We sell first-person-view (FPV) flying sets online to beginners who fly at home. We need a palm-sized quadcopter with ducted rotors and a recording camera, to go with the controller and goggles we already sell; parcel damage and crash damage cause most returns.

1. 65 mm between diagonally opposite motors, the class that home race gates are built for.
2. At most 95 x 95 mm in plan and 110 mm high with everything fitted, so that it ships ready-built in our carton.
3. At most 40 g ready to fly.
4. Runs from one 3.8 V lithium cell, changed without tools and charged off the craft. Cells vary by 0.25 mm either way in thickness.
5. Hovers for 3.3 minutes on a charge, drawing about 16 W.
6. Full thrust of at least twice its weight.
7. Live picture to our 5.8 GHz goggles at 40 m in an open hall, from 25 mW. Works with our 2.4 GHz controller. Records to a micro-SD card (15 x 11 mm).
8. Takes flat landings at 10 g, and a 10 N push on any button or on the cell as it is plugged in.
9. Arrives undamaged after a 1 m drop in its carton.
10. The customer can change propellers, cell and camera without soldering.
11. Dry indoor use only.
12. 10,000 a year, at a factory cost of 45 US dollars or less without controller and goggles.

The maker is a small plastics moulder that also assembles circuit boards. It can run one slide at most in a mould, and its plastic walls must be 0.65 mm or thicker, tapering edges excepted.

**Design reasoning**

**What 65 mm and 40 g leave to work with**

A 65 mm diagonal puts neighbouring rotor axes 46 mm apart. The plan limit leaves 24.5 mm outward from each axis for propeller, clearance and guard. I aim for 33 g. A 10 g landing is then 0.033 kg x 9.81 x 10 = 3.2 N; I use 3.3 N. Each rotor carries 8.3 g in a hover and must reach 16.5 g at full throttle.

**Four motors for the price**

Brushless motors last longer, but each needs six power transistors and a controller. A brushed motor needs one transistor and a diode. At a factory cost of 45 dollars that also buys a recording camera, brushed wins, and wear is the price.

I choose the 7 x 16 mm coreless motor, 17,000 rpm/V, with the propeller straight on its 1 mm shaft. It gives 0.56 mN m per ampere. At 38,000 rpm the 31 mm propeller is estimated to need 1.0 mN m, so 1.0/0.56 = 1.8 A, or 1.9 A with friction. Shaft power is 0.001 x 3,979 rad/s = 4.0 W. An ideal rotor of that area would turn this into 0.31 N; I count on 0.19 N, or 19 g. Hover torque is about 1.0 x 8.3/19 = 0.44 mN m, inside the motor's 0.7 mN m rating; full throttle takes all of its 1.0 mN m peak, and on a fresh cell about a tenth more. The flight board's software must cap the throttle there, and that cap isn't set yet. Front right and rear left turn anticlockwise and the other two clockwise, so their torques cancel.

**Ducts, and a board turned to fit between them**

The ducts are 16 mm in radius at the lower edge and open into a bell mouth whose rim is 18.1 mm in radius. The blade tips run about 0.6 mm from the wall at the closest. Neighbouring rims stand 9.8 mm apart.

A flight board set straight between those rims could be only about 20 mm square. Turned with one corner forward, it reaches between the ducts and takes a 26 mm square of mounting posts. Its sides are scalloped to clear the rims by 0.5 mm. Silicone grommets, squeezed from 7.8 to 7.3 mm, keep motor vibration from the gyroscope.

**One frame without slides**

Ducts, motor sockets, posts and battery cage are one polypropylene moulding. Polypropylene is the lightest of the common plastics and bends in a crash where stiffer ones crack. At 10,000 a year a mould pays, and a plain two-plate mould keeps it cheap. Everything must therefore draw up or down. What joins a duct under its flared rim is filled up to that rim, and window edges lean 3 degrees so that steel can shut against steel.

Each motor sits in a collar with four crush ribs, 0.18 mm under the can's diameter. Two straps run down to a rounded foot, so the sockets are also the landing gear. A 1.6 mm peg in the foot stands under the shaft, so the push that fits a propeller goes straight to the bench.

In a flat landing each foot takes 0.83 N. A 10 N push on a camera button with the craft on the floor asks more: one foot then takes up to 3.8 N. If the inward strut carried it all, 3.8 N x 16 mm over a section of 1.4 x 2.4 mm would give 45 MPa, against about 30 MPa at yield. The struts are therefore 3.5 mm deep where they meet the duct, which brings the push to 21 MPa and a landing to 5 MPa.

**Holding a cell that varies in thickness**

The cell is 260 mAh, 11 x 6 x 58 mm. It lies fore and aft under the middle, its centre 1.5 mm behind that of the rotors. Its sides are 5.5 mm from the centreline and the duct bores start at 7 mm, so it stays out of the airflow.

A closed pocket would be loose on a thin cell and jam on a thick one. Instead a moulded leaf presses the cell onto two straps. Drawn free, it reaches 0.8 mm into the cell; at an estimated 3.2 N/mm that is about 2.5 N. It takes cells from 5.7 to 6.3 mm. With the thinnest, 1.6 N on two faces at a friction of 0.3 holds 1 N, against 0.7 N from the cell at 10 g. The leaf lies between the straps along the cell, not over them, so it needs no slide.

Two cheeks under the nose stop the cell. A 10 N push puts 5 N on each; 5 N x 4 mm over 1.5 x 2.5 mm is 13 MPa.

A hover draws 16 W/3.8 V = 4.2 A. The common PH 2.0 plug is good for 2 A, so I take the BT2.0, rated 9 A and 15 A in bursts.

**Camera upright over the middle**

Ahead of the nose, the roughly 5.5 g camera unit would sit some 35 mm further forward and move the centre of mass by 5.5 x 35/33 = 6 mm. It goes over the middle.

Sensor and transmitter are on one 23 x 25.5 mm board, and the recorder on a second one 4.5 mm behind. A single board of that width and total area would lift the antenna's top to about 124 mm, over the height limit. Two unlike pin headers join the boards one way only.

A nylon clip on three of the posts carries them. Its fork snaps round the lens holder, and a slot holds the camera board's foot and so the aim. Nylon stands the snap's bending, and the fork uses the one slide allowed. A canopy would protect the boards, but needs another mould and adds mass, so I leave it off.

The antenna is a sleeve dipole: 13 mm of unscreened core, a quarter wave at 5.8 GHz, above a brass sleeve. A plain whip would use the boards as its other half, with a less certain pattern. Flexible coax carries it, since a rigid rod would take every knock in the carton.

**Blades that fill**

The propellers are nylon, which flows into thin sections more readily than polycarbonate. The blades are 0.65 mm thick, the maker's minimum, and taper to 0.2 mm at the edges. Thinner blades would be lighter and probably more efficient; that is the cost of this mould shop. Two hands need two cavities.

**Assembly and repair**

Motors go into the frame first. The flight board, with its grommets, drops over the posts; the motors' leads come up through it from below and are soldered on top. The clip follows, with four M1.4 screws from above: three through the clip and one on the rear post. The finished camera unit snaps down into the fork and its four-wire harness plugs in. Propellers, card and battery come last.

For repair, the camera snaps out and unplugs, and propellers pull off at about 25 N. The motor must be held meanwhile, or it may leave its collar. A worn motor has to be unsoldered. The small plugs usual in this class would spare that, but they are rated 1 A, which a hover roughly uses and full throttle, at 1.9 A, nearly doubles.

**Check against the brief**

The diagonal is 65 mm: met. The ducts span 82.2 mm each way, the battery leads loop to about 42 mm behind the middle, and the antenna tops out at 98 mm: met. Mass is 33 g by estimate: met, to be confirmed on the scales. The single cell, drawn out to the rear by hand and charged off the craft, and its thickness range are met, though the leaf's grip after months under load is to be tested.

Hover time is to be tested: 0.26 Ah x 3.8 V/16 W is 3.7 minutes to empty, so 3.3 minutes uses 89% of the charge. The 16 W is to be measured too.

Thrust is to be tested, and is the main risk. Four times 19 g is 2.3 times the weight, but a more pessimistic estimate gives 24 g in all, which would not lift off. Thrust is measured on a stand before the propeller moulds are cut. Under 66 g in all, the blades or the motor must change first.

Picture range and the carton drop are to be tested. So are crashes: the camera boards stand bare, and if they break, the clip needs the canopy after all. The links to controller and goggles and the recording are to be tested too, once the image sensor and video processor are chosen. The landing is met by calculation. The 10 N push on the cell is to be tested: the cheeks bear it, but they hang from a nose bridge only 0.8 mm thick. The push on a button is to be tested as well: with the craft on the floor one foot takes up to 3.8 N, over four times its share of a landing, and 3.8 N x 16 mm over the inward strut's 1.4 x 3.5 mm is 21 MPa, below yield. The clip's neck sees about 36 MPa, close to the 40 to 45 MPa at which damp nylon yields. Changing propellers, cell and camera without soldering is met, but the craft must be held by its front ducts while the camera snaps in: that takes about 17 N, which would put 6.5 N on each front foot and up to 36 MPa, beyond yield, on its inward strut. Either that strut is made deeper before release, or the customer's instructions must show this hold. Dry use is met; the boards and motors are open, so nothing more is promised.

Cost is not worked out, and must be summed against the 45 dollars before any mould is ordered. Brushed motors, the frame without slides and the missing canopy serve it. One more weak spot: brushed motors wear, and a customer can't change one without a soldering iron.

design.py (build123d, millimetres) builds the pieces and their assembly, and ends with product, the parts list, where each made piece names the folder of its shop programs. Its other words: bodies: what moves as one, the first standing still; joins: how the copies of a body hold; joints: a tree, each at 0 in the pose drawn; cables: drawn only; order: each copy with the way it comes from, and how far; show: about six seconds of the product at work; limbs: a latch, tab or flap that bends as part of its piece; yearly: how many are made in a year; spec: the ratings, loads, sizes and flows of such a product; drives: what moves each axis; tools: tool points with their payload; balances: it walks, flies, swims or balances. Part 1 of 2:

FILE: design.py
"""Mini: a 65 mm brushed FPV quadcopter with ducted rotors and a recording camera. The nose points to -y."""

from math import asin, degrees, hypot, radians, sqrt, tan

from build123d import *


DRAFT_ANGLE = 0.6
DRAFT = tan(radians(DRAFT_ANGLE))
SHUT_OFF = tan(radians(3))
LEAD_IN = 0.3
LOW = (Align.CENTER, Align.CENTER, Align.MIN)
HIGH = (Align.CENTER, Align.CENTER, Align.MAX)

# Rotors: side in x, side in y, hand (1 is anticlockwise from above), angle of a blade from +x
ARM = 23
ROTORS = {"front right": (-1, -1, 1, -17), "front left": (1, -1, -1, 45), "rear left": (1, 1, 1, 48), "rear right": (-1, 1, -1, 3)}
DUCT_CENTRES = [(sx * ARM, sy * ARM) for sx, sy, _, _ in ROTORS.values()]
REACH = ARM * sqrt(2)

# Frame: ducts
WALL = 0.7
DUCT_R, DUCT_Z = 16, 19
FLARE_R, FLARE_Z = 16.1, 24.2
BELL_INSIDE, BELL_OUTSIDE = (16.4, 25.9), (17.2, 25.8)
RIM_R, RIM_Z, RIM_W, RIM_LAND = 18.1, 27.5, 0.8, 0.3
RIM_FOOT = RIM_Z - RIM_LAND
STRUTS, STRUT_W, STRUT_H = 3, 1.4, 3.5
STRUT_ROOT, STRUT_TOP = 3.6, 20  # the inner end's depth and top

# Frame: motor sockets
MOTOR_D, MOTOR_L, MOTOR_Z = 7, 16, 6
SOCKET_BORE, SOCKET_D = MOTOR_D - 0.08, 8.6
CRUSH_RIBS, CRUSH_BORE = 4, MOTOR_D - 0.18  # V-shaped, so that their crests crush
COLLAR_Z, COLLAR_TOP = STRUT_TOP - STRUT_ROOT, STRUT_TOP
FOOT_W = 2.6
STRAP_W = FOOT_W + 2 * SHUT_OFF * COLLAR_Z  # the straps' edges lean as far as the steel that shuts in their windows
FOOT_R, FOOT_T = 1.1, 1.1
FOOT_INSIDE, FOOT_OUTSIDE = (2.7, 3), (3.3, 2.6)
PEG_D = 1.6  # the motor stands on it
BAND_Z, BAND_H, BAND_T, BAND_GRIP = 12, 1.5, 0.3, 0.1

# Frame: posts, nose bridge, battery cage
HOLE_PITCH = 26
POST_R = HOLE_PITCH / sqrt(2)
POST_D, PILOT_D, PILOT_DEPTH = 2.8, 1.1, 5.5  # for M1.4 thread-forming screws
SEAT_Z, WEB = 23.2, 0.8
NOSE_Y, NOSE_BEND_Y = -30, -25
CELL_W, CELL_H, CELL_Z, CELL_Y = 11, 6, 10.2, -27.5
CELL_L = 58
LIP_W, LIP_Z = 11.6, 17.8  # the nose bridge reaches down to the cell
CHEEK_GAP, CHEEK_Z, CHEEK_FOOT = 8.6, 11.5, 1.2  # two cheeks under the lip are the cell's front stop
CAGE_STRAPS, CAGE_STRAP = (-13, 7.2), 3  # the front edge of each strap under the cell, and its length
CAGE_SIDE, CAGE_RAIL_Z = CELL_W / 2 + 0.15, 14.8  # two rails guide the cell's sides
MOUTH, MOUTH_ANGLE = 1, 30  # both straps, and the rails' rear ends, flare to lead the cell in
MOUTH_L, MOUTH_SLOPE = MOUTH / tan(radians(MOUTH_ANGLE)), tan(radians(MOUTH_ANGLE))
# A leaf spring on a bar presses the cell onto the straps. It is drawn free, LEAF_GRIP into the cell, and takes cells 5.7 to 6.3 thick
BAR_Y, BAR_W, BAR_T, BAR_Z = 2.6, 4, 1.4, CELL_Z + CELL_H + 0.6
LEAF_W, LEAF_T, LEAF_GRIP = 8.6, 0.9, 0.8  # it tapers from the bar's thickness, and presses with 2.5 N
LEAF_KNEE, LEAF_CREST, LEAF_TIP = -3.4, -6.2, -7.3  # along y

# Propeller; heights from the hub's underside
PROP_D, PROP_Z, BLADES = 31, 22.6, 3
HUB_D, HUB_H, HUB_SHOULDER = 7, 12.4, 5.8
HUB_WALL, HUB_HOLLOW, BOSS_D = 0.75, 8.8, 2.4
PROP_BORE, PROP_BORE_L = 1.02, 4.4
PROP_FLATS, PROP_FLATS_L = 0.9, 1.9  # three short flats at the bore's end pinch the shaft, and let go at about 25 N
# Blade sections: radius, leading edge (y, z), trailing edge (y, z), camber
BLADE = [(1.5, 2.6, 5.6, -1.1, 0.8, 0.45),
         (4, 3.5, 6.1, -1.3, 0.7, 0.45),
         (6.5, 3.9, 6.1, -1.6, 0.8, 0.5),
         (9.5, 3.5, 5.4, -1.9, 1.1, 0.4),
         (12.5, 2.6, 4.3, -2, 1.4, 0.3),
         (15.8, 1.3, 3.3, -1.6, 1.8, 0.2)]
BLADE_T = 0.65
BLADE_EDGE, BLADE_NOSE, BLADE_TAIL = 0.2, 0.5, 1.2  # the edges' land, on which the mould parts, and the lengths over which nose and tail thin down to it

# Coreless motor 716; heights from its underside
# Two types, by hand: mark, sense with plus on pad 1, and the colours of the plus and minus leads
MOTOR_TYPES = {1: ("CCW", "anticlockwise", ("white", "black")), -1: ("CW", "clockwise", ("#5a1414", "#141c3c"))}
CAN_WALL, CAN_END = 0.3, 0.4
SHAFT_D, SHAFT_Z = 1, 1.1
SHAFT_TOP = PROP_Z - MOTOR_Z + PROP_BORE_L
SLEEVE_D, SLEEVE_Z = 2.2, 4.5
BUSH_D, BUSH_L = 1.7, 1.5
MAGNET_D, MAGNET_Z, MAGNET_L = 5, 4.8, 9.6
COIL_D, COIL_BORE, COIL_L = 6.1, 5.3, 10.8
DISC_Z, DISC_T, DISC_HUB = 3.4, 0.9, 1.5
COMMUTATOR_D, COMMUTATOR_Z, SEGMENTS = 1.9, 1.5, 5
WASHER_D, WASHER_T = 2, 0.15
CAP_FLANGE, CAP_FLOOR, CAP_H, CAP_BORE = 0.5, 1, 2.9, 5.4
BRUSH_D, BRUSH_R, BRUSH_Z, BRUSH_L = 0.2, 2.3, 2.3, 2.7
BRUSH_ANGLE = degrees(asin((COMMUTATOR_D + BRUSH_D) / 2 / BRUSH_R))

# Flight board, drawn square and set one corner forward
BOARD_T, FLIGHT_Z = 0.8, 26.3
EAR_R, DUCT_GAP, NOTCH_W = 3, 0.5, 3
GROMMET_D, GROMMET_NECK = 4.8, 3.8
MOTOR_PITCH, MOTOR_HOLE = 2, 0.5  # each motor's two leads come up from below, and are soldered on top
# For each rotor: the middle of its two pads, and their turn
MOTOR_PADS = {"front right": (-10.6, 5.6, 90), "front left": (5.6, -10.6, 180), "rear left": (10.6, -5.6, 270), "rear right": (-5.6, 10.6, 0)}
CELL_PADS, CELL_HOLE = [(12, 7), (7, 12)], 1.15  # plus, minus
AERIAL_PAD, AERIAL_HOLE = (6.4, -3.6), 0.5
SETUP_SOCKET, CAMERA_SOCKET = (11, 0.2, 270), (0.6, 11, 0)
SETUP_PINS, HARNESS_PINS = 3, 4  # the harness's plug is too wide for the set-up socket

# Camera clip; heights from the floor
CLIP_Z, CLIP_T = 30.5, 1.5
CLIP_TOP = CLIP_Z + CLIP_T
CLIP_EAR, CLIP_WAIST, CLIP_HOLE = 2.7, (13, -1.9), 1.8
FORK_Y, FORK_T, FORK_W, FORK_FOOT_W = -12.3, 2.6, 13.4, 12.2
COVE_R = 2.6  # the fork blends into the nose over its whole width
PRONG_BLEND, PRONG_ROUND = 3, 0.5
THROAT_W, THROAT_Z = 8.2, 48.6
CRADLE_GRIP = 0.15  # the prongs stay sprung on the lens holder
PRONG_TIP, PRONG_HEEL = (6.1, 52.8), (7.5, 51.4)
SHELF_W, SHELF_Y, SHELF_R = 19, 2.7, 1  # both boards stand on it, and it takes the push on their buttons
SLOT_H, SLOT_PLAY = 6, 0.06  # the camera board's foot stands between two ribs and a backrest, which keep its aim
RIB_X, RIB_T = 4.2, 1.1
REST_W, REST_T, REST_DEPTH = 13, 1.4, 2.9  # with three buttresses, it stays clear of the recorder's parts
SCREW_D, SCREW_L, SCREW_HEAD, SCREW_HEAD_H = 1.4, 5, 3.8, 1  # M1.4 x 5

# Camera unit; x and y on its boards run right and up from the lens's axis
LENS_Z, CAMERA_Y, STACK_GAP = 44, -3.2, 4.5
CAMERA_W, CAMERA_H = 23, 25.5
CAMERA_LOW = CLIP_TOP - LENS_Z
CAMERA_TOP = CAMERA_LOW + CAMERA_H
RECORDER_Y = CAMERA_Y + STACK_GAP + BOARD_T
SENSOR_HEADER, POWER_HEADER = (9.2, -8.3), (-9.2, -1.6)
SENSOR_ROWS, POWER_ROWS = 4, 3  # of two pins each; unlike, so that the boards join one way only
PIN_PITCH, PIN_HOLE, HEADER_W = 1.27, 0.65, 3.2
HOLDER_FOOT, HOLDER_FOOT_T, HOLDER_D, HOLDER_L = 10, 1.2, 9, 9.8  # the fork grips its plain barrel, clear of the lens's ring at any focus
HOLDER_PEGS, HOLDER_PEG_D = [(3.7, -3.7), (-3.7, 3.7)], 1
SENSOR_ROOM_D, SENSOR_ROOM_H = 7.3, 3
LENS_THREAD, LENS_PITCH, LENS_THREAD_L = 7, 0.35, 6  # M7 x 0.35 board lens
LENS_D, LENS_RING, LENS_GAP, GLASS_D = 10, 2.3, 0.5, 5.6  # the gap is the travel for focusing
BUTTON_X, BUTTON_Y = 8, 11.9
CARD_L, CARD_W, CARD_T = 15, 11, 0.76  # micro-SD
CARD_END, CARD_Y, CARD_OUT = 13.8, 1.2, 4
CARD_SOCKET_L, CARD_SOCKET_W, CARD_SOCKET_H = 11.4, 12, 1.42
CARD_SOCKET_X = CARD_END - CARD_OUT - CARD_SOCKET_L / 2
HARNESS_SOCKET = (-5, 5.3, 270)

# Sleeve dipole for 5.8 GHz; heights from the camera board's top edge
COAX_D, BRAID_D, INSULATION_D, CORE_D, RADIATOR_L = 1.8, 1.3, 0.85, 0.3, 13  # RG178
CORE_TAIL = 2  # the bared core lies on the board's face, and is soldered to the antenna pad
FERRULE_W, FERRULE_T, FERRULE_H, FERRULE_LAP = 5, 3.2, 2.4, 1.5
ARCH_W, ARCH_TOP = 2.6, 0.7  # the ferrule arches over the core and its pad, and only its legs meet the ground pads
SOLDER_GAP = 0.08
COAX_OUT = (BOARD_T + CORE_D) / 2  # from the board's middle to the coax's axis
DIPOLE_Z, DIPOLE_L, DIPOLE_D = 11.4, 11, 4.4
DIPOLE_BORE, DIPOLE_END, DIPOLE_HOLE = 3.2, 1, 1.4
SHRINK_T, SHRINK_TIP_D, SHRINK_TAPER, ANTENNA_H = 0.3, 3, 3, 40.5

# Connectors: width, depth, height
SH_SOCKET, SH_PLUG, SH_PITCH = (2, 2.9, 4.25), (1, 1.9, 4.6), 1  # JST SH; each pin adds a pitch to these widths
BT_PLUG, BT_PITCH, BT_DEPTH, BT_KEY = (6.2, 6.8, 3.6), 2.8, 3.8, 1  # BT2.0, keyed by two bevelled edges
BT_PIN_D, BT_PIN_OUT = 1, 3  # its two banana pins, which stand out of the housing's nose
PLUG_IN, PLUG_GRIP = 3, 0.02


def half_section(*steps):
    """A face in the XZ plane, to revolve about Z. A step is a corner (r, z), or an arc's middle and end ((r, z), (r, z))."""
    with BuildSketch(Plane.XZ) as section:
        with BuildLine():
            here = steps[0]
            for step in (*steps[1:], steps[0]):
                if isinstance(step[0], tuple):
                    ThreePointArc(here, *step)
                    here = step[1]
                elif step != here:
                    Line(here, step)
                    here = step
        make_face()
    return section.sketch


def ring(bore, outside, low, high):
    """The half section of a plain ring."""
    return half_section((bore / 2, low), (outside / 2, low), (outside / 2, high), (bore / 2, high))


def outline(plane, *corners):
    with BuildSketch(plane) as face:
        with BuildLine():
            Polyline(*corners, close=True)
        make_face()
    return face.sketch


def inward(x, y):
    """A rotor's own frame: on its axis, with +x toward the middle of the craft."""
    return Plane((x, y, 0), x_dir=(-x, -y, 0)).location


def strap_radius(z):
    return SOCKET_D / 2 - DRAFT * (COLLAR_Z - z)


def bore_radius(z):
    return SOCKET_BORE / 2 + DRAFT * (z - MOTOR_Z)


def duct_shadow():
    """The drafted room under a duct's flared rim. What joins the duct there is filled up to the rim, so that the frame draws straight."""
    return half_section((0, 0), (RIM_R + SHUT_OFF * RIM_FOOT, 0), (RIM_R, RIM_FOOT), (0, RIM_FOOT))


def duct_room():
    """All that lies inside the middle of a duct's wall."""
    return half_section((0, DUCT_Z), (DUCT_R + WALL / 2, DUCT_Z), (FLARE_R + WALL / 2, FLARE_Z), (BELL_INSIDE[0] + WALL / 2, BELL_INSIDE[1]),
                        (RIM_R - RIM_W / 2, RIM_FOOT), (RIM_R - RIM_W / 2, RIM_Z), (0, RIM_Z))


def nose_section(filled=False):
    """The nose bridge seen from the side; filled, it reaches up to the rims."""
    with BuildSketch(Plane.YZ) as side:
        with BuildLine():
            under = TangentArc((NOSE_BEND_Y, SEAT_Z - WEB), (NOSE_Y + WEB, DUCT_Z), tangent=(-1, 0))
            if filled:
                Polyline(under @ 1, (NOSE_Y, DUCT_Z), (NOSE_Y + SHUT_OFF * (RIM_FOOT - DUCT_Z), RIM_FOOT), (-POST_R, RIM_FOOT), (-POST_R, SEAT_Z - WEB), under @ 0)
            else:
                crown = TangentArc((NOSE_BEND_Y, SEAT_Z), (NOSE_Y, DUCT_Z), tangent=(-1, 0))
                Line(under @ 1, crown @ 1)
                Polyline(crown @ 0, (-POST_R, SEAT_Z), (-POST_R, SEAT_Z - WEB), under @ 0)
        make_face()
    return side.sketch


def symmetric(plane, *half):
    """A face from the corners of its right half."""
    return outline(plane, *half, *[(-u, v) for u, v in reversed(half)])


def cage_plan(z, wall=0.0):
    """Across the battery cage at a height: the room for the cell, which flares at the rear, or with wall, its outside."""
    side, mouth = CAGE_SIDE + wall + DRAFT * (z - CELL_Z), CAGE_STRAPS[1] + CAGE_STRAP - wall * tan(radians(MOUTH_ANGLE / 2))
    return symmetric(Plane.XY.offset(z), (side, CAGE_STRAPS[0] - 2), (side, mouth), (side + 2 * MOUTH, mouth + 2 * MOUTH_L))


def cage_room(wall=0.0):
    """The drafted room between the cage's rails, or with wall, all within their outside."""
    with BuildPart() as room:
        loft([cage_plan(z, wall) for z in (CELL_Z - MOUTH - 2 * WEB, STRUT_TOP)])
    return room.part


def strap_line(front, below=0.0, past=0.0):
    """Corners (y, z) along a cage strap's top, or so far below it: level under the cell, then flared down. past runs on beyond both edges."""
    knee, end = front + CAGE_STRAP - below * tan(radians(MOUTH_ANGLE / 2)), front + CAGE_STRAP + MOUTH_L + past
    return [(front - past, CELL_Z - below), (knee, CELL_Z - below), (end, CELL_Z - below - (end - knee) * MOUTH_SLOPE)]


def cage_side(below, past=0.0):
    """The battery cage seen from the side: a rail, and the two straps that hang from it. The mould shuts off along all their edges."""
    fore, aft = [strap_line(front, below, past) for front in CAGE_STRAPS]
    rise = lambda corner, way, z: (corner[0] + way * SHUT_OFF * (z - corner[1]), z)
    return outline(Plane.YZ, rise(fore[0], -1, STRUT_TOP), *fore, rise(fore[-1], 1, CAGE_RAIL_Z), rise(aft[0], -1, CAGE_RAIL_Z), *aft, rise(aft[-1], 1, STRUT_TOP))


def leaf_line(share):
    """Points (y, z) from the leaf's root to its tip, along its underside (share 0) or its top (1)."""
    cell_top = CELL_Z + CELL_H
    under = [(BAR_Y, BAR_Z), (LEAF_KNEE, cell_top + 0.2), (LEAF_CREST, cell_top - LEAF_GRIP), (LEAF_TIP, cell_top - LEAF_GRIP + 0.3)]
    return [(y, z + share * thick) for (y, z), thick in zip(under, (BAR_T, LEAF_T, LEAF_T, LEAF_T))]


def leaf_section():
    """The leaf seen from the side: a tapered arm, and a rounded shoe that slides on the cell."""
    with BuildSketch(Plane.YZ) as side:
        with BuildLine():
            for share in (0, 1):
                root, knee, crest, tip = leaf_line(share)
                arm = Line(root, knee)
                Spline(knee, crest, tip, tangents=(arm % 1, (-1, MOUTH_SLOPE)))
            for end in (0, -1):
                Line(leaf_line(0)[end], leaf_line(1)[end])
        make_face()
    return side.sketch


def spoke(inner, outer, parting):
    """A strut along +x that rises from a collar or the cage to a duct's lower edge, drafted both ways from the mould's parting."""
    side = outline(Plane.XZ, (inner, STRUT_TOP - STRUT_ROOT), (outer, DUCT_Z), (outer, DUCT_Z + STRUT_H), (inner, STRUT_TOP))
    edge = STRUT_W / 2 - DRAFT * STRUT_ROOT
    across = symmetric(Plane.YZ, (edge, parting - STRUT_ROOT), (STRUT_W / 2, parting), (edge, parting + STRUT_ROOT))
    with BuildPart() as strut:
        extrude(side, STRUT_W, both=True)
        extrude(across, outer, mode=Mode.INTERSECT)
    return strut.part


def make_frame():
    bore, post, pilot, lean = SOCKET_BORE / 2, POST_D / 2, PILOT_D / 2, DRAFT * PILOT_DEPTH / 2
    # Motor socket: a collar, and two straps that close in a rounded foot with a peg
    with BuildPart() as socket:
        revolve(half_section((0, 0), (FOOT_R, 0), (FOOT_OUTSIDE, (strap_radius(MOTOR_Z), MOTOR_Z)), (SOCKET_D / 2, COLLAR_Z), (bore_radius(COLLAR_Z), COLLAR_Z), (bore, MOTOR_Z),
                             (FOOT_INSIDE, (FOOT_R, FOOT_T)), (PEG_D / 2 + 0.1, FOOT_T), (PEG_D / 2, MOTOR_Z), (0, MOTOR_Z)))
        extrude(symmetric(Plane.XZ, (FOOT_W / 2, 0), (STRAP_W / 2, COLLAR_Z)), SOCKET_D, both=True, mode=Mode.INTERSECT)
        revolve(half_section((bore_radius(COLLAR_Z), COLLAR_Z), (SOCKET_D / 2, COLLAR_Z), (SOCKET_D / 2, COLLAR_TOP), (bore_radius(COLLAR_TOP) + 0.2, COLLAR_TOP),
                             (bore_radius(COLLAR_TOP - LEAD_IN), COLLAR_TOP - LEAD_IN)))
        # Crush ribs in the collar grip the can
        with BuildPart():
            with BuildSketch(Plane.XY.offset(COLLAR_Z)):
                with PolarLocations(CRUSH_BORE / 2, CRUSH_RIBS, start_angle=45):
                    Polygon((0, 0), (0.4, -0.4), (0.4, 0.4), align=None)
            extrude(amount=COLLAR_TOP - LEAD_IN - COLLAR_Z)
            with Locations((0, 0, COLLAR_TOP - LEAD_IN)):
                Cone(CRUSH_BORE / 2 - 0.05, bore + 0.15, 2 * LEAD_IN, align=HIGH, mode=Mode.SUBTRACT)
    strut = spoke((SOCKET_D - WALL) / 2, DUCT_R + WALL / 2, DUCT_Z)
    arm_root = (CAGE_SIDE + WEB / 2) * sqrt(2)
    arm = spoke(arm_root, REACH - DUCT_R, STRUT_TOP)
    # Duct with its bell mouth, and the struts that carry the socket
    with BuildPart() as duct:
        revolve(half_section((DUCT_R, DUCT_Z), (DUCT_R + WALL, DUCT_Z), (FLARE_R + WALL, FLARE_Z), (BELL_OUTSIDE, (RIM_R, RIM_FOOT)), (RIM_R, RIM_Z),
                             (RIM_R - RIM_W, RIM_Z), (BELL_INSIDE, (FLARE_R, FLARE_Z))))
        with PolarLocations(0, STRUTS):
            add(strut)
        add(socket.part)
    with BuildPart() as links:
        # Gussets under the rims, where ribs, arms and the nose bridge meet the ducts
        with BuildSketch(Plane.XY.offset(DUCT_Z)) as ribs:
            with PolarLocations(POST_R, 4):
                Rectangle(WEB, ARM)
        extrude(amount=RIM_Z - DUCT_Z, taper=-DRAFT_ANGLE)
        with BuildSketch(Plane.XY.offset(DUCT_Z)):
            with PolarLocations(arm_root, 4, start_angle=45):
                Rectangle(REACH - DUCT_R - arm_root, STRUT_W, align=(Align.MIN, Align.CENTER))
        extrude(amount=RIM_Z - DUCT_Z, taper=-DRAFT_ANGLE)
        extrude(nose_section(filled=True), ARM / 2, both=True)
        shadow = revolve(duct_shadow(), mode=Mode.PRIVATE)
        add(Part() + [Pos(centre) * shadow for centre in DUCT_CENTRES], mode=Mode.INTERSECT)
        # Ribs from duct to duct, arms from the ducts to the battery cage, and the nose bridge
        extrude(ribs.sketch, SEAT_Z - DUCT_Z, taper=-DRAFT_ANGLE)
        with PolarLocations(0, 4, start_angle=45):
            add(arm)
        extrude(nose_section(), ARM / 2, both=True)
        with Locations(*DUCT_CENTRES):
            add(revolve(duct_room(), mode=Mode.PRIVATE), mode=Mode.SUBTRACT)
        add(cage_room(), mode=Mode.SUBTRACT)
    # Battery cage: two straps under the cell and the leaf over it, staggered so that the mould shuts off between them
    with BuildPart() as cage:
        add(cage_room(WEB))
        extrude(cage_side(WEB), CELL_W, both=True, mode=Mode.INTERSECT)
        with BuildPart(mode=Mode.SUBTRACT):
            add(cage_room())
            extrude(cage_side(0, past=1), CELL_W, both=True, mode=Mode.INTERSECT)
        back = BAR_Y + BAR_W
        extrude(outline(Plane.YZ, (BAR_Y, BAR_Z), (back - MOUTH_L / 2, BAR_Z), (back, BAR_Z + MOUTH / 2), (back, BAR_Z + BAR_T), (BAR_Y, BAR_Z + BAR_T)), CAGE_SIDE + WEB / 2, both=True)
        extrude(leaf_section(), LEAF_W / 2, both=True)
    # The nose bridge's lip, and the cheeks that the cell's front end is pushed against
    root = SEAT_Z - 1.5 * WEB
    with BuildPart() as stop:
        extrude(outline(Plane.YZ, (NOSE_Y, DUCT_Z), (NOSE_Y + WEB, DUCT_Z), (NOSE_Y + WEB, LIP_Z), (NOSE_Y, LIP_Z)), LIP_W / 2, both=True)
        with BuildPart():
            extrude(outline(Plane.YZ, (CELL_Y, CHEEK_Z), (CELL_Y - CHEEK_FOOT, CHEEK_Z), (NOSE_Y, LIP_Z), (NOSE_Y, DUCT_Z), (NOSE_Y + WEB, DUCT_Z + 1.5),
                            (CELL_Y + DRAFT * (root - CHEEK_Z), root)), LIP_W / 2, both=True)
            extrude(symmetric(Plane.XZ, (CHEEK_GAP / 2, CHEEK_Z), (CHEEK_GAP / 2 - DRAFT * (root - CHEEK_Z), root)), -NOSE_Y, mode=Mode.SUBTRACT)
        extrude(symmetric(Plane.XZ, (LIP_W / 2 - DRAFT * (root - CHEEK_Z), CHEEK_Z), (LIP_W / 2, root)), -NOSE_Y, mode=Mode.INTERSECT)
    with BuildPart() as frame:
        add(links.part)
        with Locations(*[inward(x, y) for x, y in DUCT_CENTRES]):
            add(duct.part)
        add(cage.part)
        add(stop.part)
        # Posts for the grommets, each on a seat
        with PolarLocations(POST_R, 4):
            add(revolve(half_section((0, SEAT_Z - WEB), (GROMMET_D / 2, SEAT_Z - WEB), (GROMMET_D / 2, SEAT_Z), (post + DRAFT * (CLIP_Z - SEAT_Z), SEAT_Z),
                                     (post, CLIP_Z - LEAD_IN), (post - 0.15, CLIP_Z), (pilot + 0.15, CLIP_Z), (pilot + lean, CLIP_Z - LEAD_IN),
                                     (pilot - lean, CLIP_Z - PILOT_DEPTH), (0, CLIP_Z - PILOT_DEPTH)), mode=Mode.PRIVATE))
    return frame.part


def blade_point(row, along, off=0.0):
    """A point of a blade section: along is 0 at the leading edge and 1 at the trailing edge, and off is its distance over the camber line, square to the chord."""
    _, lead_y, lead_z, trail_y, trail_z, camber = row
    run, rise = trail_y - lead_y, trail_z - lead_z
    return lead_y + run * along, lead_z + rise * along + 4 * camber * along * (1 - along) + off * hypot(run, rise) / abs(run)


def blade_section(row):
    """A cambered aerofoil with a rounded nose and a tapered tail."""
    x, lead_y, lead_z, trail_y, trail_z, _ = row
    chord = hypot(trail_y - lead_y, trail_z - lead_z)
    nose, tail = BLADE_NOSE / chord, 1 - BLADE_TAIL / chord
    with BuildSketch(Plane.YZ.offset(x)) as section:
        with BuildLine():
            for side in (1, -1):
                edge, face = side * BLADE_EDGE / 2, side * BLADE_T / 2
                back = ThreePointArc(*[blade_point(row, along, face) for along in (nose, (nose + tail) / 2, tail)])
                Bezier(blade_point(row, 0, edge), back @ 0 - (back % 0) * 0.8 * BLADE_NOSE, back @ 0)
                Bezier(back @ 1, back @ 1 + (back % 1) * 0.5 * BLADE_TAIL, blade_point(row, 1, edge))
            for along in (0, 1):
                Line(blade_point(row, along, BLADE_EDGE / 2), blade_point(row, along, -BLADE_EDGE / 2))
        make_face()
    return section.sketch


def hub_hollow():
    """The ring-shaped hollow between the hub's skirt and the boss that grips the shaft."""
    outer, inner = HUB_D / 2 - HUB_WALL, BOSS_D / 2
    return half_section((inner, 0), (outer + DRAFT * HUB_SHOULDER, 0), (outer, HUB_SHOULDER), (inner + 0.9, HUB_HOLLOW), (inner + DRAFT * HUB_HOLLOW, HUB_HOLLOW))


def make_propeller_ccw():
    with BuildPart() as blade:
        loft([blade_section(row) for row in BLADE])
        Cylinder(PROP_D / 2, HUB_H, align=LOW, mode=Mode.INTERSECT)
    with BuildPart() as propeller:
        revolve(half_section((0, 0), (HUB_D / 2 + DRAFT * HUB_SHOULDER, 0), (HUB_D / 2, HUB_SHOULDER), ((2.7, 9.2), (0.7, HUB_H - 0.3)), ((0.4, HUB_H - 0.08), (0, HUB_H))))
        with PolarLocations(0, BLADES):
            add(blade.part)
        revolve(hub_hollow(), mode=Mode.SUBTRACT)
        with BuildSketch():
            Circle(PROP_BORE / 2)
            RegularPolygon(PROP_FLATS / 2, 3, major_radius=False, mode=Mode.INTERSECT)
        extrude(amount=PROP_BORE_L, mode=Mode.SUBTRACT)
        # The round mouth guides the shaft, and a ramp leads it between the flats
        bore, flats = PROP_BORE / 2, PROP_BORE_L - PROP_FLATS_L
        revolve(half_section((0, 0), (bore + 0.2, 0), (bore, LEAD_IN), (bore, flats - LEAD_IN), (PROP_FLATS / 2 - 0.02, flats), (0, flats)), mode=Mode.SUBTRACT)
    return propeller.part


def make_propeller_cw():
    with BuildPart() as propeller:
        add(make_propeller_ccw())
        mirror(about=Plane.XZ, mode=Mode.REPLACE)
    return propeller.part


def fork_section():
    """The fork seen from the front: a cradle for the lens holder, a throat that it snaps through, and flared tips that lead it in."""
    side, cradle, throat = FORK_W / 2, (HOLDER_D - CRADLE_GRIP) / 2, THROAT_W / 2
    with BuildSketch(Plane.XZ) as fork:
        with BuildLine():
            seat = ThreePointArc((0, LENS_Z - cradle), (cradle, LENS_Z), (throat, LENS_Z + sqrt(cradle ** 2 - throat ** 2)))
            Polyline(seat @ 1, (throat, THROAT_Z), PRONG_TIP, PRONG_HEEL, (side - 0.5, THROAT_Z), (side, LENS_Z + 2), (side, LENS_Z - cradle),
                     (FORK_FOOT_W / 2, CLIP_TOP), (0, CLIP_TOP), seat @ 0)
        make_face()
        fillet(fork.vertices().filter_by(lambda v: v.X > cradle and LENS_Z + 1 < v.Y < THROAT_Z + 0.1), PRONG_BLEND)
        fillet(fork.vertices().filter_by(lambda v: v.Y > PRONG_HEEL[1] - 0.1), PRONG_ROUND)
        mirror(about=Plane.YZ)
    return fork.sketch


def fork_half(z):
    """Half the fork's thickness at a height."""
    return FORK_T / 2 + DRAFT * (LENS_Z - z)


def slot_side(way, depth):
    """Seen from the side: what stands before the camera board's foot (way -1) or behind it (1), drafted and with a lead-in."""
    face, top, lean = CAMERA_Y - BOARD_T / 2 + way * (BOARD_T / 2 + SLOT_PLAY), CLIP_TOP + SLOT_H, DRAFT * SLOT_H
    return outline(Plane.YZ, (face, CLIP_TOP), (face + way * lean, top - 2 * LEAD_IN), (face + way * (lean + 1.5 * LEAD_IN), top),
                   (face + way * (depth - lean), top), (face + way * depth, CLIP_TOP))


def slot_wall(way, depth, width):
    """A rib or wall of the camera board's slot, on the middle line."""
    with BuildPart() as wall:
        extrude(slot_side(way, depth), width, both=True)
        extrude(symmetric(Plane.XZ, (width / 2, CLIP_TOP), (width / 2 - DRAFT * SLOT_H, CLIP_TOP + SLOT_H)), POST_R, both=True, mode=Mode.INTERSECT)
    return wall.part


def make_camera_clip():
    with BuildPart() as clip:
        # V-shaped plate with an ear on each of three posts, and a shelf under the boards
        with BuildSketch(Plane.XY.offset(CLIP_Z)) as plate:
            with BuildLine():
                side_ear = CenterArc((POST_R, 0), CLIP_EAR, -65, 200)
                nose_ear = CenterArc((0, -POST_R), CLIP_EAR, -90, 55)
                Spline(nose_ear @ 1, (5.2, -15.4), (7.3, -11.8), (10.4, -7.2), (15, -4.5), side_ear @ 0, tangents=(nose_ear % 1, side_ear % 0))
                corner = CenterArc((SHELF_W / 2 - SHELF_R, SHELF_Y - SHELF_R), SHELF_R, 0, 90)
                Spline(side_ear @ 1, CLIP_WAIST, corner @ 0, tangents=(side_ear % 1, corner % 0))
                Polyline(corner @ 1, (0, SHELF_Y), nose_ear @ 0)
            make_face()
            mirror(about=Plane.YZ)
            with PolarLocations(POST_R, 3, start_angle=180, angular_range=270):
                Circle(CLIP_HOLE / 2, mode=Mode.SUBTRACT)
        extrude(amount=CLIP_T)
        # Fork, drafted front and back, and the cove that blends it into the nose
        with BuildPart():
            with Locations((0, FORK_Y, 0)):
                add(extrude(fork_section(), FORK_T, both=True, mode=Mode.PRIVATE))
            extrude(outline(Plane.YZ, *[(FORK_Y + way * fork_half(z), z) for way, z in ((-1, CLIP_TOP), (1, CLIP_TOP), (1, PRONG_TIP[1]), (-1, PRONG_TIP[1]))]),
                    FORK_W, both=True, mode=Mode.INTERSECT)
        with BuildPart():
            with BuildSketch(Plane.YZ):
                with BuildLine():
                    face = FORK_Y - fork_half(CLIP_TOP + COVE_R)
                    cove = SagittaArc((face, CLIP_TOP + COVE_R), (face - COVE_R, CLIP_TOP), COVE_R / 4)
                    Polyline(cove @ 1, (FORK_Y, CLIP_TOP), (FORK_Y, CLIP_TOP + COVE_R), cove @ 0)
                make_face()
            extrude(amount=FORK_W, both=True)
            extrude(fork_section(), POST_R, mode=Mode.INTERSECT)
            extrude(plate.sketch, CLIP_T + COVE_R, mode=Mode.INTERSECT)
        # Slot for the camera board: two ribs from the fork, and a backrest with its buttresses
        with GridLocations(2 * RIB_X, 0, 2, 1):
            add(slot_wall(-1, CAMERA_Y - BOARD_T - FORK_Y, RIB_T))
        add(slot_wall(1, REST_T, REST_W))
        with GridLocations(REST_W / 2 - RIB_T / 2, 0, 3, 1):
            add(slot_wall(1, REST_DEPTH, RIB_T))
    return clip.part


def on_board(u, v, turn, under=False):
    """The place of a part on a board's top face, or hanging under it."""
    return Pos(u, v, 0 if under else BOARD_T) * Rot(0, 0, turn) * Rot(0, 180 if under else 0, 0)


def flight_outline():
    """Sides that clear the ducts, and an open eye for a grommet at each corner."""
    with BuildSketch() as board:
        RectangleRounded(HOLE_PITCH + 2 * EAR_R, HOLE_PITCH + 2 * EAR_R, EAR_R)
        with PolarLocations(REACH, 4):
            Circle(RIM_R + DUCT_GAP, mode=Mode.SUBTRACT)
        with PolarLocations(POST_R, 4, start_angle=45):
            Circle(GROMMET_NECK / 2, mode=Mode.SUBTRACT)
            Rectangle(2 * EAR_R, NOTCH_W, align=(Align.MIN, Align.CENTER), mode=Mode.SUBTRACT)
    return board.sketch


def make_flight_board():
    with BuildPart() as board:
        extrude(flight_outline(), BOARD_T)
        with BuildSketch():
            with Locations(*[(on_board(*place, under=True) * Pos(side * MOTOR_PITCH / 2, 0)).position for place in MOTOR_PADS.values() for side in (-1, 1)]):
                Circle(MOTOR_HOLE / 2)
            with Locations(*CELL_PADS):
                Circle(CELL_HOLE / 2)
            with Locations(AERIAL_PAD):
                Circle(AERIAL_HOLE / 2)
        extrude(amount=BOARD_T, mode=Mode.SUBTRACT)
    return board.part


def camera_outline():
    with BuildSketch() as board:
        with Locations((0, CAMERA_LOW + CAMERA_H / 2)):
            RectangleRounded(CAMERA_W, CAMERA_H, 0.5)
    return board.sketch


def make_recorder_board():
    with BuildPart() as board:
        extrude(camera_outline(), BOARD_T)
        for place, rows in ((SENSOR_HEADER, SENSOR_ROWS), (POWER_HEADER, POWER_ROWS)):
            with Locations(place):
                with GridLocations(PIN_PITCH, PIN_PITCH, 2, rows):
                    Hole(PIN_HOLE / 2)
    return board.part


def make_camera_board():
    with BuildPart() as board:
        add(make_recorder_board())
        with Locations(*HOLDER_PEGS):
            Hole(HOLDER_PEG_D / 2 + 0.05)
    return board.part


def make_antenna_sleeve():
    outer, bore, hole = DIPOLE_D / 2, DIPOLE_BORE / 2, DIPOLE_HOLE / 2
    with BuildPart() as sleeve:
        revolve(half_section((bore, 0), (outer - 0.2, 0), (outer, 0.2), (outer, DIPOLE_L), (hole, DIPOLE_L), (hole, DIPOLE_L - DIPOLE_END), (bore, DIPOLE_L - DIPOLE_END)))
    return sleeve.part


# Bought parts

def make_motor_can():
    outer, inner, neck = MOTOR_D / 2, MOTOR_D / 2 - CAN_WALL, SLEEVE_D / 2
    with BuildPart() as can:
        revolve(half_section((inner, CAP_FLANGE), (outer, CAP_FLANGE), (outer, MOTOR_L), (neck, MOTOR_L), (neck, MAGNET_Z + MAGNET_L), (neck + CAN_WALL, MAGNET_Z + MAGNET_L),
                             (neck + CAN_WALL, MOTOR_L - CAN_END), (inner, MOTOR_L - CAN_END)))
        fillet(can.edges().filter_by(GeomType.CIRCLE).group_by(Axis.Z)[-1].sort_by(SortBy.RADIUS)[-1], CAN_END)
    return can.part


def plain_ring(bore, outside, low, high):
    with BuildPart() as part:
        revolve(ring(bore, outside, low, high))
    return part.part


def make_motor_sleeve():
    return plain_ring(BUSH_D, SLEEVE_D, SLEEVE_Z, MOTOR_L)


def make_motor_magnet():
    return plain_ring(SLEEVE_D, MAGNET_D, MAGNET_Z, MAGNET_Z + MAGNET_L)


def make_motor_bush():
    return plain_ring(SHAFT_D + 0.03, BUSH_D, 0, BUSH_L)


def make_motor_washer():
    return plain_ring(SHAFT_D, WASHER_D, DISC_Z + DISC_T, DISC_Z + DISC_T + WASHER_T)


def make_motor_winding():
    return plain_ring(COIL_BORE, COIL_D, DISC_Z, DISC_Z + COIL_L)


def make_motor_cap():
    outer, spigot = MOTOR_D / 2, MOTOR_D / 2 - CAN_WALL
    with BuildPart() as cap:
        revolve(half_section((0, 0), (outer - LEAD_IN, 0), (outer, LEAD_IN), (outer, CAP_FLANGE), (spigot, CAP_FLANGE), (spigot, CAP_H), (CAP_BORE / 2, CAP_H),
                             (CAP_BORE / 2, CAP_FLOOR), (0, CAP_FLOOR)))
        with GridLocations(0, 2 * BRUSH_R, 1, 2):
            Cylinder(0.35, BRUSH_Z - BRUSH_D, align=LOW)
            Hole(BRUSH_D / 2)
    return cap.part


def make_motor_brush():
    """A wire whose upright leg is the terminal; the other leg trails on the commutator."""
    with BuildPart() as brush:
        with BuildLine() as path:
            FilletPolyline((0, 0, 0), (0, 0, BRUSH_Z), (0, -BRUSH_L, BRUSH_Z), radius=BRUSH_D)
        with BuildSketch():
            Circle(BRUSH_D / 2)
        sweep(path=path.line)
    return brush.part


def make_motor_shaft():
    with BuildPart() as shaft:
        with Locations((0, 0, SHAFT_Z)):
            Cylinder(SHAFT_D / 2, SHAFT_TOP - SHAFT_Z, align=LOW)
        chamfer(shaft.edges().filter_by(GeomType.CIRCLE), 0.1)
    return shaft.part


def make_motor_disc():
    with BuildPart() as disc:
        revolve(ring(SHAFT_D, COIL_BORE, DISC_Z, DISC_Z + DISC_T))
        revolve(ring(SHAFT_D, DISC_HUB, COMMUTATOR_Z, DISC_Z))
    return disc.part


def make_motor_commutator():
    with BuildPart() as commutator:
        revolve(ring(DISC_HUB, COMMUTATOR_D, COMMUTATOR_Z, DISC_Z))
        with PolarLocations(COMMUTATOR_D / 2, SEGMENTS):
            Box(0.2, 0.1, DISC_Z, align=LOW, mode=Mode.SUBTRACT)
    return commutator.part


def make_lead_band():
    inside = strap_radius(BAND_Z) - BAND_GRIP
    return plain_ring(2 * inside, 2 * (inside + BAND_T), BAND_Z, BAND_Z + BAND_H)


def make_grommet():
    bore, outer, neck = POST_D / 2, GROMMET_D / 2, GROMMET_NECK / 2
    with BuildPart() as grommet:
        revolve(half_section((bore, SEAT_Z), (outer, SEAT_Z), (outer, FLIGHT_Z), (neck, FLIGHT_Z), (neck, FLIGHT_Z + BOARD_T), (outer, FLIGHT_Z + BOARD_T),
                             (outer, CLIP_Z), (bore, CLIP_Z)))
        fillet(grommet.edges().filter_by(GeomType.CIRCLE).filter_by(lambda e: e.radius > neck + 0.1), 0.2)
    return grommet.part


def make_screw():
    """Washer head with a cross recess; the origin is under the head."""
    head, shank = SCREW_HEAD / 2, SCREW_D / 2
    with BuildPart() as screw:
        revolve(half_section((0, -SCREW_L), (shank - 0.2, -SCREW_L), (shank, 0.4 - SCREW_L), (shank, 0), (head, 0), (head, 0.3), (1.4, 0.3),
                             ((1.15, 0.8), (0.6, SCREW_HEAD_H)), (0, SCREW_HEAD_H)))
        with Locations((0, 0, SCREW_HEAD_H)):
            for turn in (0, 90):
                Box(1.6, 0.35, 0.7, rotation=(0, 0, turn), align=HIGH, mode=Mode.SUBTRACT)
    return screw.part


def keyed_plug(width, depth):
    """A plug's section, with the rib that lets it in one way round only."""
    with BuildSketch() as section:
        Rectangle(width, depth)
        with Locations((0, depth / 2)):
            Rectangle(0.8, 0.4)
    return section.sketch


def sh_socket(pins):
    with BuildPart() as socket:
        Box(SH_SOCKET[0] + pins * SH_PITCH, *SH_SOCKET[1:], align=LOW)
        extrude(Pos(0, 0, SH_SOCKET[2]) * keyed_plug(SH_PLUG[0] + pins * SH_PITCH - PLUG_GRIP, SH_PLUG[1]), -PLUG_IN, mode=Mode.SUBTRACT)
    return socket.part


def make_signal_socket():
    return sh_socket(HARNESS_PINS)


def make_setup_socket():
    return sh_socket(SETUP_PINS)


def make_harness_plug():
    with BuildPart() as plug:
        extrude(Pos(0, 0, SH_SOCKET[2] - PLUG_IN) * keyed_plug(SH_PLUG[0] + HARNESS_PINS * SH_PITCH, SH_PLUG[1]), SH_PLUG[2])
    return plug.part


def pin_header(rows):
    with BuildPart() as header:
        Box(HEADER_W, rows * PIN_PITCH, STACK_GAP, align=LOW)
        with Locations((0, 0, STACK_GAP / 2)):
            with GridLocations(PIN_PITCH, PIN_PITCH, 2, rows):
                Box(0.4, 0.4, STACK_GAP + 2 * BOARD_T + 0.8)
    return header.part


def make_stacking_header():
    return pin_header(SENSOR_ROWS)


def make_power_header():
    return pin_header(POWER_ROWS)


def make_button():
    """Side-push switch; its plunger points to +y."""
    with BuildPart() as button:
        Box(3.5, 2.9, 1.35, align=LOW)
        with Locations((0, 1.45, 0.1)):
            Box(1.7, 1.5, 1.1, align=LOW)
    return button.part


def make_card_socket():
    """The card goes in from +x."""
    with BuildPart() as socket:
        Box(CARD_SOCKET_L, CARD_SOCKET_W, CARD_SOCKET_H, align=LOW)
        with Locations((CARD_SOCKET_L / 2, 0, CARD_SOCKET_H / 2)):
            Box(CARD_L - CARD_OUT, CARD_W + 0.1, CARD_T - PLUG_GRIP, align=(Align.MAX, Align.CENTER, Align.CENTER), mode=Mode.SUBTRACT)
    return socket.part


def make_memory_card():
    """micro-SD: 15 x 11, narrowed to 9.7 at the contacts, with a finger ridge at the outer end."""
    with BuildPart() as card:
        with BuildSketch(Plane.XY.offset(-CARD_T / 2)) as shape:
            edge = CARD_W / 2
            Polygon((0, -edge), (0, edge), (-8.6, edge), (-9.9, edge - 1.3), (-CARD_L, edge - 1.3), (-CARD_L, -edge), align=None)
            fillet(shape.vertices().group_by(Axis.X)[-1] + shape.vertices().group_by(Axis.X)[0], 0.8)
        extrude(amount=CARD_T)
        with BuildSketch(Plane.XY.offset(-CARD_T / 2)):
            RectangleRounded(1.8, CARD_W, 0.8, align=(Align.MAX, Align.CENTER))
        extrude(amount=-0.24)
    return card.part


def make_lens_holder():
    barrel, bore, room = HOLDER_D / 2, LENS_THREAD / 2, SENSOR_ROOM_D / 2
    with BuildPart() as holder:
        with BuildSketch():
            RectangleRounded(HOLDER_FOOT, HOLDER_FOOT, 1)
        extrude(amount=HOLDER_FOOT_T)
        Cylinder(barrel, HOLDER_L, align=LOW)
        with Locations(*HOLDER_PEGS):
            Cone(HOLDER_PEG_D / 2 - 0.05, HOLDER_PEG_D / 2, BOARD_T, align=HIGH)
        revolve(half_section((0, 0), (room, 0), (room, SENSOR_ROOM_H), (bore, SENSOR_ROOM_H), (bore, HOLDER_L - LEAD_IN), (bore + LEAD_IN, HOLDER_L), (0, HOLDER_L)), mode=Mode.SUBTRACT)
    return holder.part


def make_lens_barrel():
    """The origin is the back of the front ring."""
    outer, thread, glass = LENS_D / 2, LENS_THREAD / 2, GLASS_D / 2
    with BuildPart() as barrel:
        revolve(half_section((2, -LENS_THREAD_L), (thread - LEAD_IN, -LENS_THREAD_L), (thread, LEAD_IN - LENS_THREAD_L), (thread, 0), (outer, 0), (outer, LENS_RING - LEAD_IN),
                             (outer - LEAD_IN, LENS_RING), (outer - 1, LENS_RING), (glass - 0.3, LENS_RING - 0.5), (glass - 0.3, LENS_RING - 0.7),
                             (glass, LENS_RING - 0.7), (glass, 1), (2, 1)))
    return barrel.part


def make_lens_glass():
    glass = GLASS_D / 2
    with BuildPart() as lens:
        revolve(half_section((0, 1 - LENS_THREAD_L), (2, 1 - LENS_THREAD_L), (2, 1), (glass, 1), (glass, LENS_RING - 0.7), (glass - 0.3, LENS_RING - 0.7),
                             ((glass / 2, LENS_RING - 0.1), (0, LENS_RING + 0.1))))
    return lens.part


def make_antenna_coax():
    """Braid and jacket. The braid is bared at both ends, for the ferrule and for the sleeve, which seats on the jacket."""
    feed, bore = DIPOLE_Z + DIPOLE_L, INSULATION_D / 2
    with BuildPart() as coax:
        revolve(half_section((bore, ARCH_TOP), (BRAID_D / 2, ARCH_TOP), (BRAID_D / 2, FERRULE_H), (COAX_D / 2, FERRULE_H), (COAX_D / 2, feed - DIPOLE_END),
                             (BRAID_D / 2, feed - DIPOLE_END), (BRAID_D / 2, feed), (bore, feed)))
    return coax.part


def make_antenna_insulation():
    return plain_ring(CORE_D, INSULATION_D, 0, DIPOLE_Z + DIPOLE_L + RADIATOR_L)


def make_antenna_core():
    """From the antenna pad to the tip; the unscreened length above the sleeve radiates."""
    with BuildPart() as core:
        with Locations((0, 0, -CORE_TAIL)):
            Cylinder(CORE_D / 2, CORE_TAIL + DIPOLE_Z + DIPOLE_L + RADIATOR_L, align=LOW)
    return core.part


def make_antenna_ferrule():
    """The tinned foot on the braid. It straddles the board's edge, and is open at the front for the core and the soldering iron."""
    with BuildPart() as ferrule:
        with BuildSketch(Plane.XY.offset(-FERRULE_LAP)):
            SlotOverall(FERRULE_W, FERRULE_T)
        extrude(amount=FERRULE_LAP + FERRULE_H)
        fillet(ferrule.edges().group_by(Axis.Z)[-1], 0.9)
        Cylinder(BRAID_D / 2, FERRULE_H, align=LOW, mode=Mode.SUBTRACT)
        with Locations((0, COAX_OUT, 0)):
            Box(FERRULE_W, BOARD_T + 2 * SOLDER_GAP, FERRULE_LAP, align=HIGH, mode=Mode.SUBTRACT)
        with BuildSketch(Plane.XZ.offset(-COAX_OUT - BOARD_T / 2)):
            with Locations((0, ARCH_TOP)):
                RectangleRounded(ARCH_W, 2 * (ARCH_TOP + FERRULE_LAP), ARCH_TOP, align=(Align.CENTER, Align.MAX))
        extrude(amount=FERRULE_T, mode=Mode.SUBTRACT)
    return ferrule.part


def make_antenna_shrink():
    sleeve, tip, feed = DIPOLE_D / 2, SHRINK_TIP_D / 2, DIPOLE_Z + DIPOLE_L
    with BuildPart() as shrink:
        revolve(half_section((sleeve, DIPOLE_Z), (sleeve + SHRINK_T, DIPOLE_Z), (sleeve + SHRINK_T, feed), (tip, feed + SHRINK_TAPER), (tip, ANTENNA_H),
                             (tip - 0.5, ANTENNA_H), (tip - 0.5, feed + SHRINK_TAPER), (sleeve, feed)))
    return shrink.part


BT_NOSE = Plane.XZ.offset(BT_DEPTH - CELL_L) * Pos(0, CELL_H / 2)  # the floor of the cell's socket; its z points into the cell
BT_PINS = [BT_NOSE * Pos(side * BT_PITCH / 2, 0) for side in (1, -1)]  # plus, minus


def bt_section(grip=0.0):
    """The BT2.0 housing's section; with grip, that of its socket."""
    with BuildSketch(BT_NOSE) as section:
        Rectangle(BT_PLUG[0] - grip, BT_PLUG[2])
        chamfer(section.vertices().group_by(Axis.Y)[-1], BT_KEY)
    return section.sketch


def make_battery():
    """The origin is under the front end; a BT2.0 socket is sunk into the head at the rear end."""
    with BuildPart() as cell:
        Box(CELL_W, CELL_L, CELL_H, align=(Align.CENTER, Align.MIN, Align.MIN))
        fillet(cell.edges(), 0.6)
        extrude(bt_section(PLUG_GRIP), -BT_DEPTH, mode=Mode.SUBTRACT)
        with Locations(*BT_PINS):
            Cylinder(BT_PIN_D / 2, BT_PIN_OUT + LEAD_IN, align=LOW, mode=Mode.SUBTRACT)
    return cell.part


def make_battery_plug():
    with BuildPart() as plug:
        extrude(bt_section(), -BT_PLUG[1])
        with Locations(*BT_PINS):
            Hole(BT_PIN_D / 2)
    return plug.part


def make_battery_pin():
    """It runs through the plug's housing, and a lead is soldered to its tail."""
    with BuildPart() as pin:
        with Locations((0, 0, BT_PIN_OUT)):
            Cylinder(BT_PIN_D / 2, BT_PIN_OUT + BT_PLUG[1], align=HIGH)
        chamfer(pin.edges().group_by(Axis.Z)[-1], LEAD_IN)
    return pin.part


# Places
SOCKETS_AT = [inward(x, y) for x, y in DUCT_CENTRES]
MOTORS_AT = [place * Pos(0, 0, MOTOR_Z) for place in SOCKETS_AT]
HANDS = [hand for _, _, hand, _ in ROTORS.values()]
POSTS_AT = [Rot(0, 0, turn) * Pos(POST_R, 0, 0) for turn in (0, 180, 270, 90)]  # left, right, front, rear
FLIGHT_AT = Pos(0, 0, FLIGHT_Z) * Rot(0, 0, 45)
PADS_AT = [FLIGHT_AT * on_board(*MOTOR_PADS[name], under=True) for name in ROTORS]
CAMERA_AT = Pos(0, CAMERA_Y, LENS_Z) * Rot(90, 0, 0)
RECORDER_AT = Pos(0, RECORDER_Y, LENS_Z) * Rot(90, 0, 0)

HOLDER_AT = CAMERA_AT * Pos(0, 0, BOARD_T)
LENS_AT = HOLDER_AT * Pos(0, 0, HOLDER_L + LENS_GAP)
HARNESS_AT = [FLIGHT_AT * on_board(*CAMERA_SOCKET), RECORDER_AT * on_board(*HARNESS_SOCKET, under=True)]
ANTENNA_AT = Pos(0, CAMERA_Y - BOARD_T / 2 - COAX_OUT, LENS_Z + CAMERA_TOP)
CELL_AT = Pos(0, CELL_Y, CELL_Z)


def motors_at(wanted):
    return [place for place, hand in zip(MOTORS_AT, HANDS) if hand == wanted]


def bushes_at(wanted):
    return [place * Pos(0, 0, z) for place in motors_at(wanted) for z in (SLEEVE_Z, MOTOR_L - BUSH_L)]


def brushes_at(wanted):
    """The brushes trail in the motor's own sense of turning."""
    return [place * Rot(0, 0, turn) * Pos(0, BRUSH_R, 0) * Rot(0, 0, -wanted * BRUSH_ANGLE) for place in motors_at(wanted) for turn in (0, 180)]


def propellers_at(wanted):
    return [Pos(sx * ARM, sy * ARM, PROP_Z) * Rot(0, 0, angle) for sx, sy, hand, angle in ROTORS.values() if hand == wanted]


if __name__ == "__main__":
    can, cap, sleeve, magnet, bush, brush = make_motor_can(), make_motor_cap(), make_motor_sleeve(), make_motor_magnet(), make_motor_bush(), make_motor_brush()
    shaft, disc, commutator, winding, washer = make_motor_shaft(), make_motor_disc(), make_motor_commutator(), make_motor_winding(), make_motor_washer()
    ccw, cw, band, grommet, screw = make_propeller_ccw(), make_propeller_cw(), make_lead_band(), make_grommet(), make_screw()
    signal, harness_plug, button = make_signal_socket(), make_harness_plug(), make_button()
    battery_pin = make_battery_pin()
    assembly = Compound(children=[
        Location() * make_frame(),  # Frame-1
        *[place * can for place in motors_at(1)],  # Motor can CCW
        *[place * cap for place in motors_at(1)],  # Motor cap CCW
        *[place * sleeve for place in motors_at(1)],  # Motor sleeve CCW
        *[place * magnet for place in motors_at(1)],  # Motor magnet CCW
        *[place * bush for place in bushes_at(1)],  # Motor bush CCW
        *[place * brush for place in brushes_at(1)],  # Motor brush CCW
        *[place * shaft for place in motors_at(1)],  # Motor shaft CCW
        *[place * disc for place in motors_at(1)],  # Motor disc CCW
        *[place * commutator for place in motors_at(1)],  # Motor commutator CCW
        *[place * winding for place in motors_at(1)],  # Motor winding CCW
        *[place * washer for place in motors_at(1)],  # Motor washer CCW
        *[place * can for place in motors_at(-1)],  # Motor can CW
        *[place * cap for place in motors_at(-1)],  # Motor cap CW
        *[place * sleeve for place in motors_at(-1)],  # Motor sleeve CW
        *[place * magnet for place in motors_at(-1)],  # Motor magnet CW
        *[place * bush for place in bushes_at(-1)],  # Motor bush CW
        *[place * brush for place in brushes_at(-1)],  # Motor brush CW
        *[place * shaft for place in motors_at(-1)],  # Motor shaft CW
        *[place * disc for place in motors_at(-1)],  # Motor disc CW
        *[place * commutator for place in motors_at(-1)],  # Motor commutator CW
        *[place * winding for place in motors_at(-1)],  # Motor winding CW
        *[place * washer for place in motors_at(-1)],  # Motor washer CW
        *[place * ccw for place in propellers_at(1)],  # Propeller CCW
        *[place * cw for place in propellers_at(-1)],  # Propeller CW
        *[place * band for place in SOCKETS_AT],  # Lead band
        FLIGHT_AT * make_flight_board(),  # Flight board-1
        *[place * grommet for place in POSTS_AT],  # Grommet
        Location() * make_camera_clip(),  # Camera clip-1
        *[place * Pos(0, 0, CLIP_TOP) * screw for place in POSTS_AT[:2]],  # Screw
        POSTS_AT[3] * Pos(0, 0, CLIP_Z) * screw,  # Screw-3
        POSTS_AT[2] * Pos(0, 0, CLIP_TOP) * screw,  # Black screw-1
        CAMERA_AT * make_camera_board(),  # Camera board-1
        HOLDER_AT * make_lens_holder(),  # Lens holder-1
        LENS_AT * make_lens_barrel(),  # Lens barrel-1
        LENS_AT * make_lens_glass(),  # Lens glass-1
        ANTENNA_AT * make_antenna_ferrule(),  # Antenna ferrule-1
        ANTENNA_AT * make_antenna_coax(),  # Antenna coax-1
        ANTENNA_AT * make_antenna_insulation(),  # Antenna insulation-1
        ANTENNA_AT * make_antenna_core(),  # Antenna core-1
        ANTENNA_AT * Pos(0, 0, DIPOLE_Z) * make_antenna_sleeve(),  # Antenna sleeve-1
        ANTENNA_AT * make_antenna_shrink(),  # Antenna shrink-1
        RECORDER_AT * make_recorder_board(),  # Recorder board-1
        RECORDER_AT * on_board(*SENSOR_HEADER, 0) * make_stacking_header(),  # Stacking header-1
        RECORDER_AT * on_board(*POWER_HEADER, 0) * make_power_header(),  # Power header-1
        *[RECORDER_AT * on_board(side * BUTTON_X, BUTTON_Y, 0, under=True) * button for side in (-1, 1)],  # Button
        RECORDER_AT * Pos(CARD_SOCKET_X, CARD_Y, -CARD_SOCKET_H) * make_card_socket(),  # Card socket-1
        RECORDER_AT * Pos(CARD_END, CARD_Y, -CARD_SOCKET_H / 2) * make_memory_card(),  # Memory card-1
        *[place * signal for place in HARNESS_AT],  # Signal socket
        FLIGHT_AT * on_board(*SETUP_SOCKET) * make_setup_socket(),  # Setup socket-1
        *[place * harness_plug for place in HARNESS_AT],  # Harness plug
        CELL_AT * make_battery(),  # Battery-1
        CELL_AT * make_battery_plug(),  # Battery plug-1
        *[CELL_AT * place * battery_pin for place in BT_PINS],  # Battery pin
    ])


def lead(d, finish, *stations):
    """A wire through stations (place, point, direction), each given in that place's own frame."""
    through = []
    for place, point, way in stations:
        start = (place * Pos(point)).position
        ahead = (place * Pos(point) * Pos(way)).position - start
        through.append(["frame", [round(v, 2) for v in start], [round(v, 3) for v in ahead.normalized()]])
    return {"d": d, "finish": finish, "through": through}


def motor_lead(k, pin):
    """From a brush terminal, out of the foot's window, under the band and below the duct to the flight board's pad 1 (plus) or 2. 

    Plus goes to one brush in the anticlockwise motor and to the other in the clockwise one."""
    sx, sy, hand, _ = list(ROTORS.values())[k]
    pole = -1 if pin == 1 else 1
    side = pole * hand
    socket, apart, world = SOCKETS_AT[k], side * 0.32, Location()
    start = [(socket, (0, side * BRUSH_R, MOTOR_Z), (0, 0, -1)), (socket, (1.9, side * 1.3, 3.7), (1, -side * 0.5, 0))]
    if k:
        middle = [(socket, (3.85, apart, 6), (0, 0, 1)), (socket, (3.85, apart, BAND_Z + BAND_H), (0, 0, 1)), (socket, (6.2, apart, COLLAR_Z - 0.6), (1, 0, 0)),
                  (socket, (13, apart, 12.6), (1, 0, -0.15))]
    else:
        middle = [(world, (-15.5, -19.8 - apart, 3.4 + apart), (1, 0.2, 0.25)), (world, (-7.8, -18 - apart, 6.6 + apart), (1, 0.7, 0.5))]
    end = [(world, (sx * (9.6 + apart), sy * 8, 14 + 2 * apart), (0, -sy, 0.6)),
           (PADS_AT[k], (pole * MOTOR_PITCH / 2, 0, 0), (0, 0, -1))]
    return lead(0.6, f"{MOTOR_TYPES[hand][2][pin - 1]} plastic", *start, *middle, *end)


def battery_lead(side, pad, finish):
    world = Location()
    return lead(1.5, finish, (CELL_AT, (side * BT_PITCH / 2, CELL_L - BT_DEPTH + BT_PLUG[1], CELL_H / 2), (0, 1, 0)), (world, (side * 1.2, 41, 21), (0, 0, 1)),
                (world, (side * 2.4, 31, 31), (0, -1, 0.2)), (world, (side * 3.5, 19.5, 33.5), (0, -1, 0)), (FLIGHT_AT, (*pad, BOARD_T), (0, 0, -1)))


def harness_wire(k, finish):
    """From the flight board's plug, in a loop behind the recorder, to the same pin of the recorder's plug."""
    pin, back = (k - 1.5) * SH_PITCH, SH_SOCKET[2] - PLUG_IN + SH_PLUG[2]
    return lead(0.6, finish, (HARNESS_AT[0], (pin, 0, back), (0, 0, 1)), (Location(), (-6 + 0.3 * pin, 13.5 + pin, 44), (0, 0.1, 1)), (HARNESS_AT[1], (pin, 0, back), (0, 0, -1)))


def copies(name, count=4):
    return [f"{name}-{k + 1}" for k in range(count)]


def handed(name, k, each=1):
    """The copies of a piece that comes in two hands, at rotor k."""
    before = HANDS[:k].count(HANDS[k])
    return [f"{name} {MOTOR_TYPES[HANDS[k]][0]}-{before * each + n + 1}" for n in range(each)]


def stator(k):
    return [copy for part, each in (("can", 1), ("cap", 1), ("sleeve", 1), ("magnet", 1), ("bush", 2), ("brush", 2)) for copy in handed(f"Motor {part}", k, each)]


def rotor(k):
    return [copy for part in ("shaft", "disc", "commutator", "winding", "washer") for copy in handed(f"Motor {part}", k)]


def motor_part(name, material, finish, grams):
    """A part of the motor, once for each of the two types that are ordered."""
    return {f"{name} {mark}": {"bought": f"coreless brushed motor 716 {mark}, 3.7 V 7 W, 17000 rpm/V, turning {sense} seen on its shaft", "material": material, "finish": finish, "grams": grams}
            for mark, sense, _ in MOTOR_TYPES.values()}


def screw_part(finish):
    return {"bought": f"thread-forming washer-head screw M1.4 x 5, {finish}", "material": "steel", "finish": finish, "grams": 0.08,
            "threads": [{"male": True, "d": SCREW_D, "pitch": -0.3, "from": [0, 0, 0], "to": [0, 0, -SCREW_L]}]}


PROPELLERS, CANS, SHAFTS = [[handed(name, k)[0] for k in range(len(ROTORS))] for name in ("Propeller", "Motor can", "Motor shaft")]
HEADERS = ["Stacking header-1", "Power header-1"]
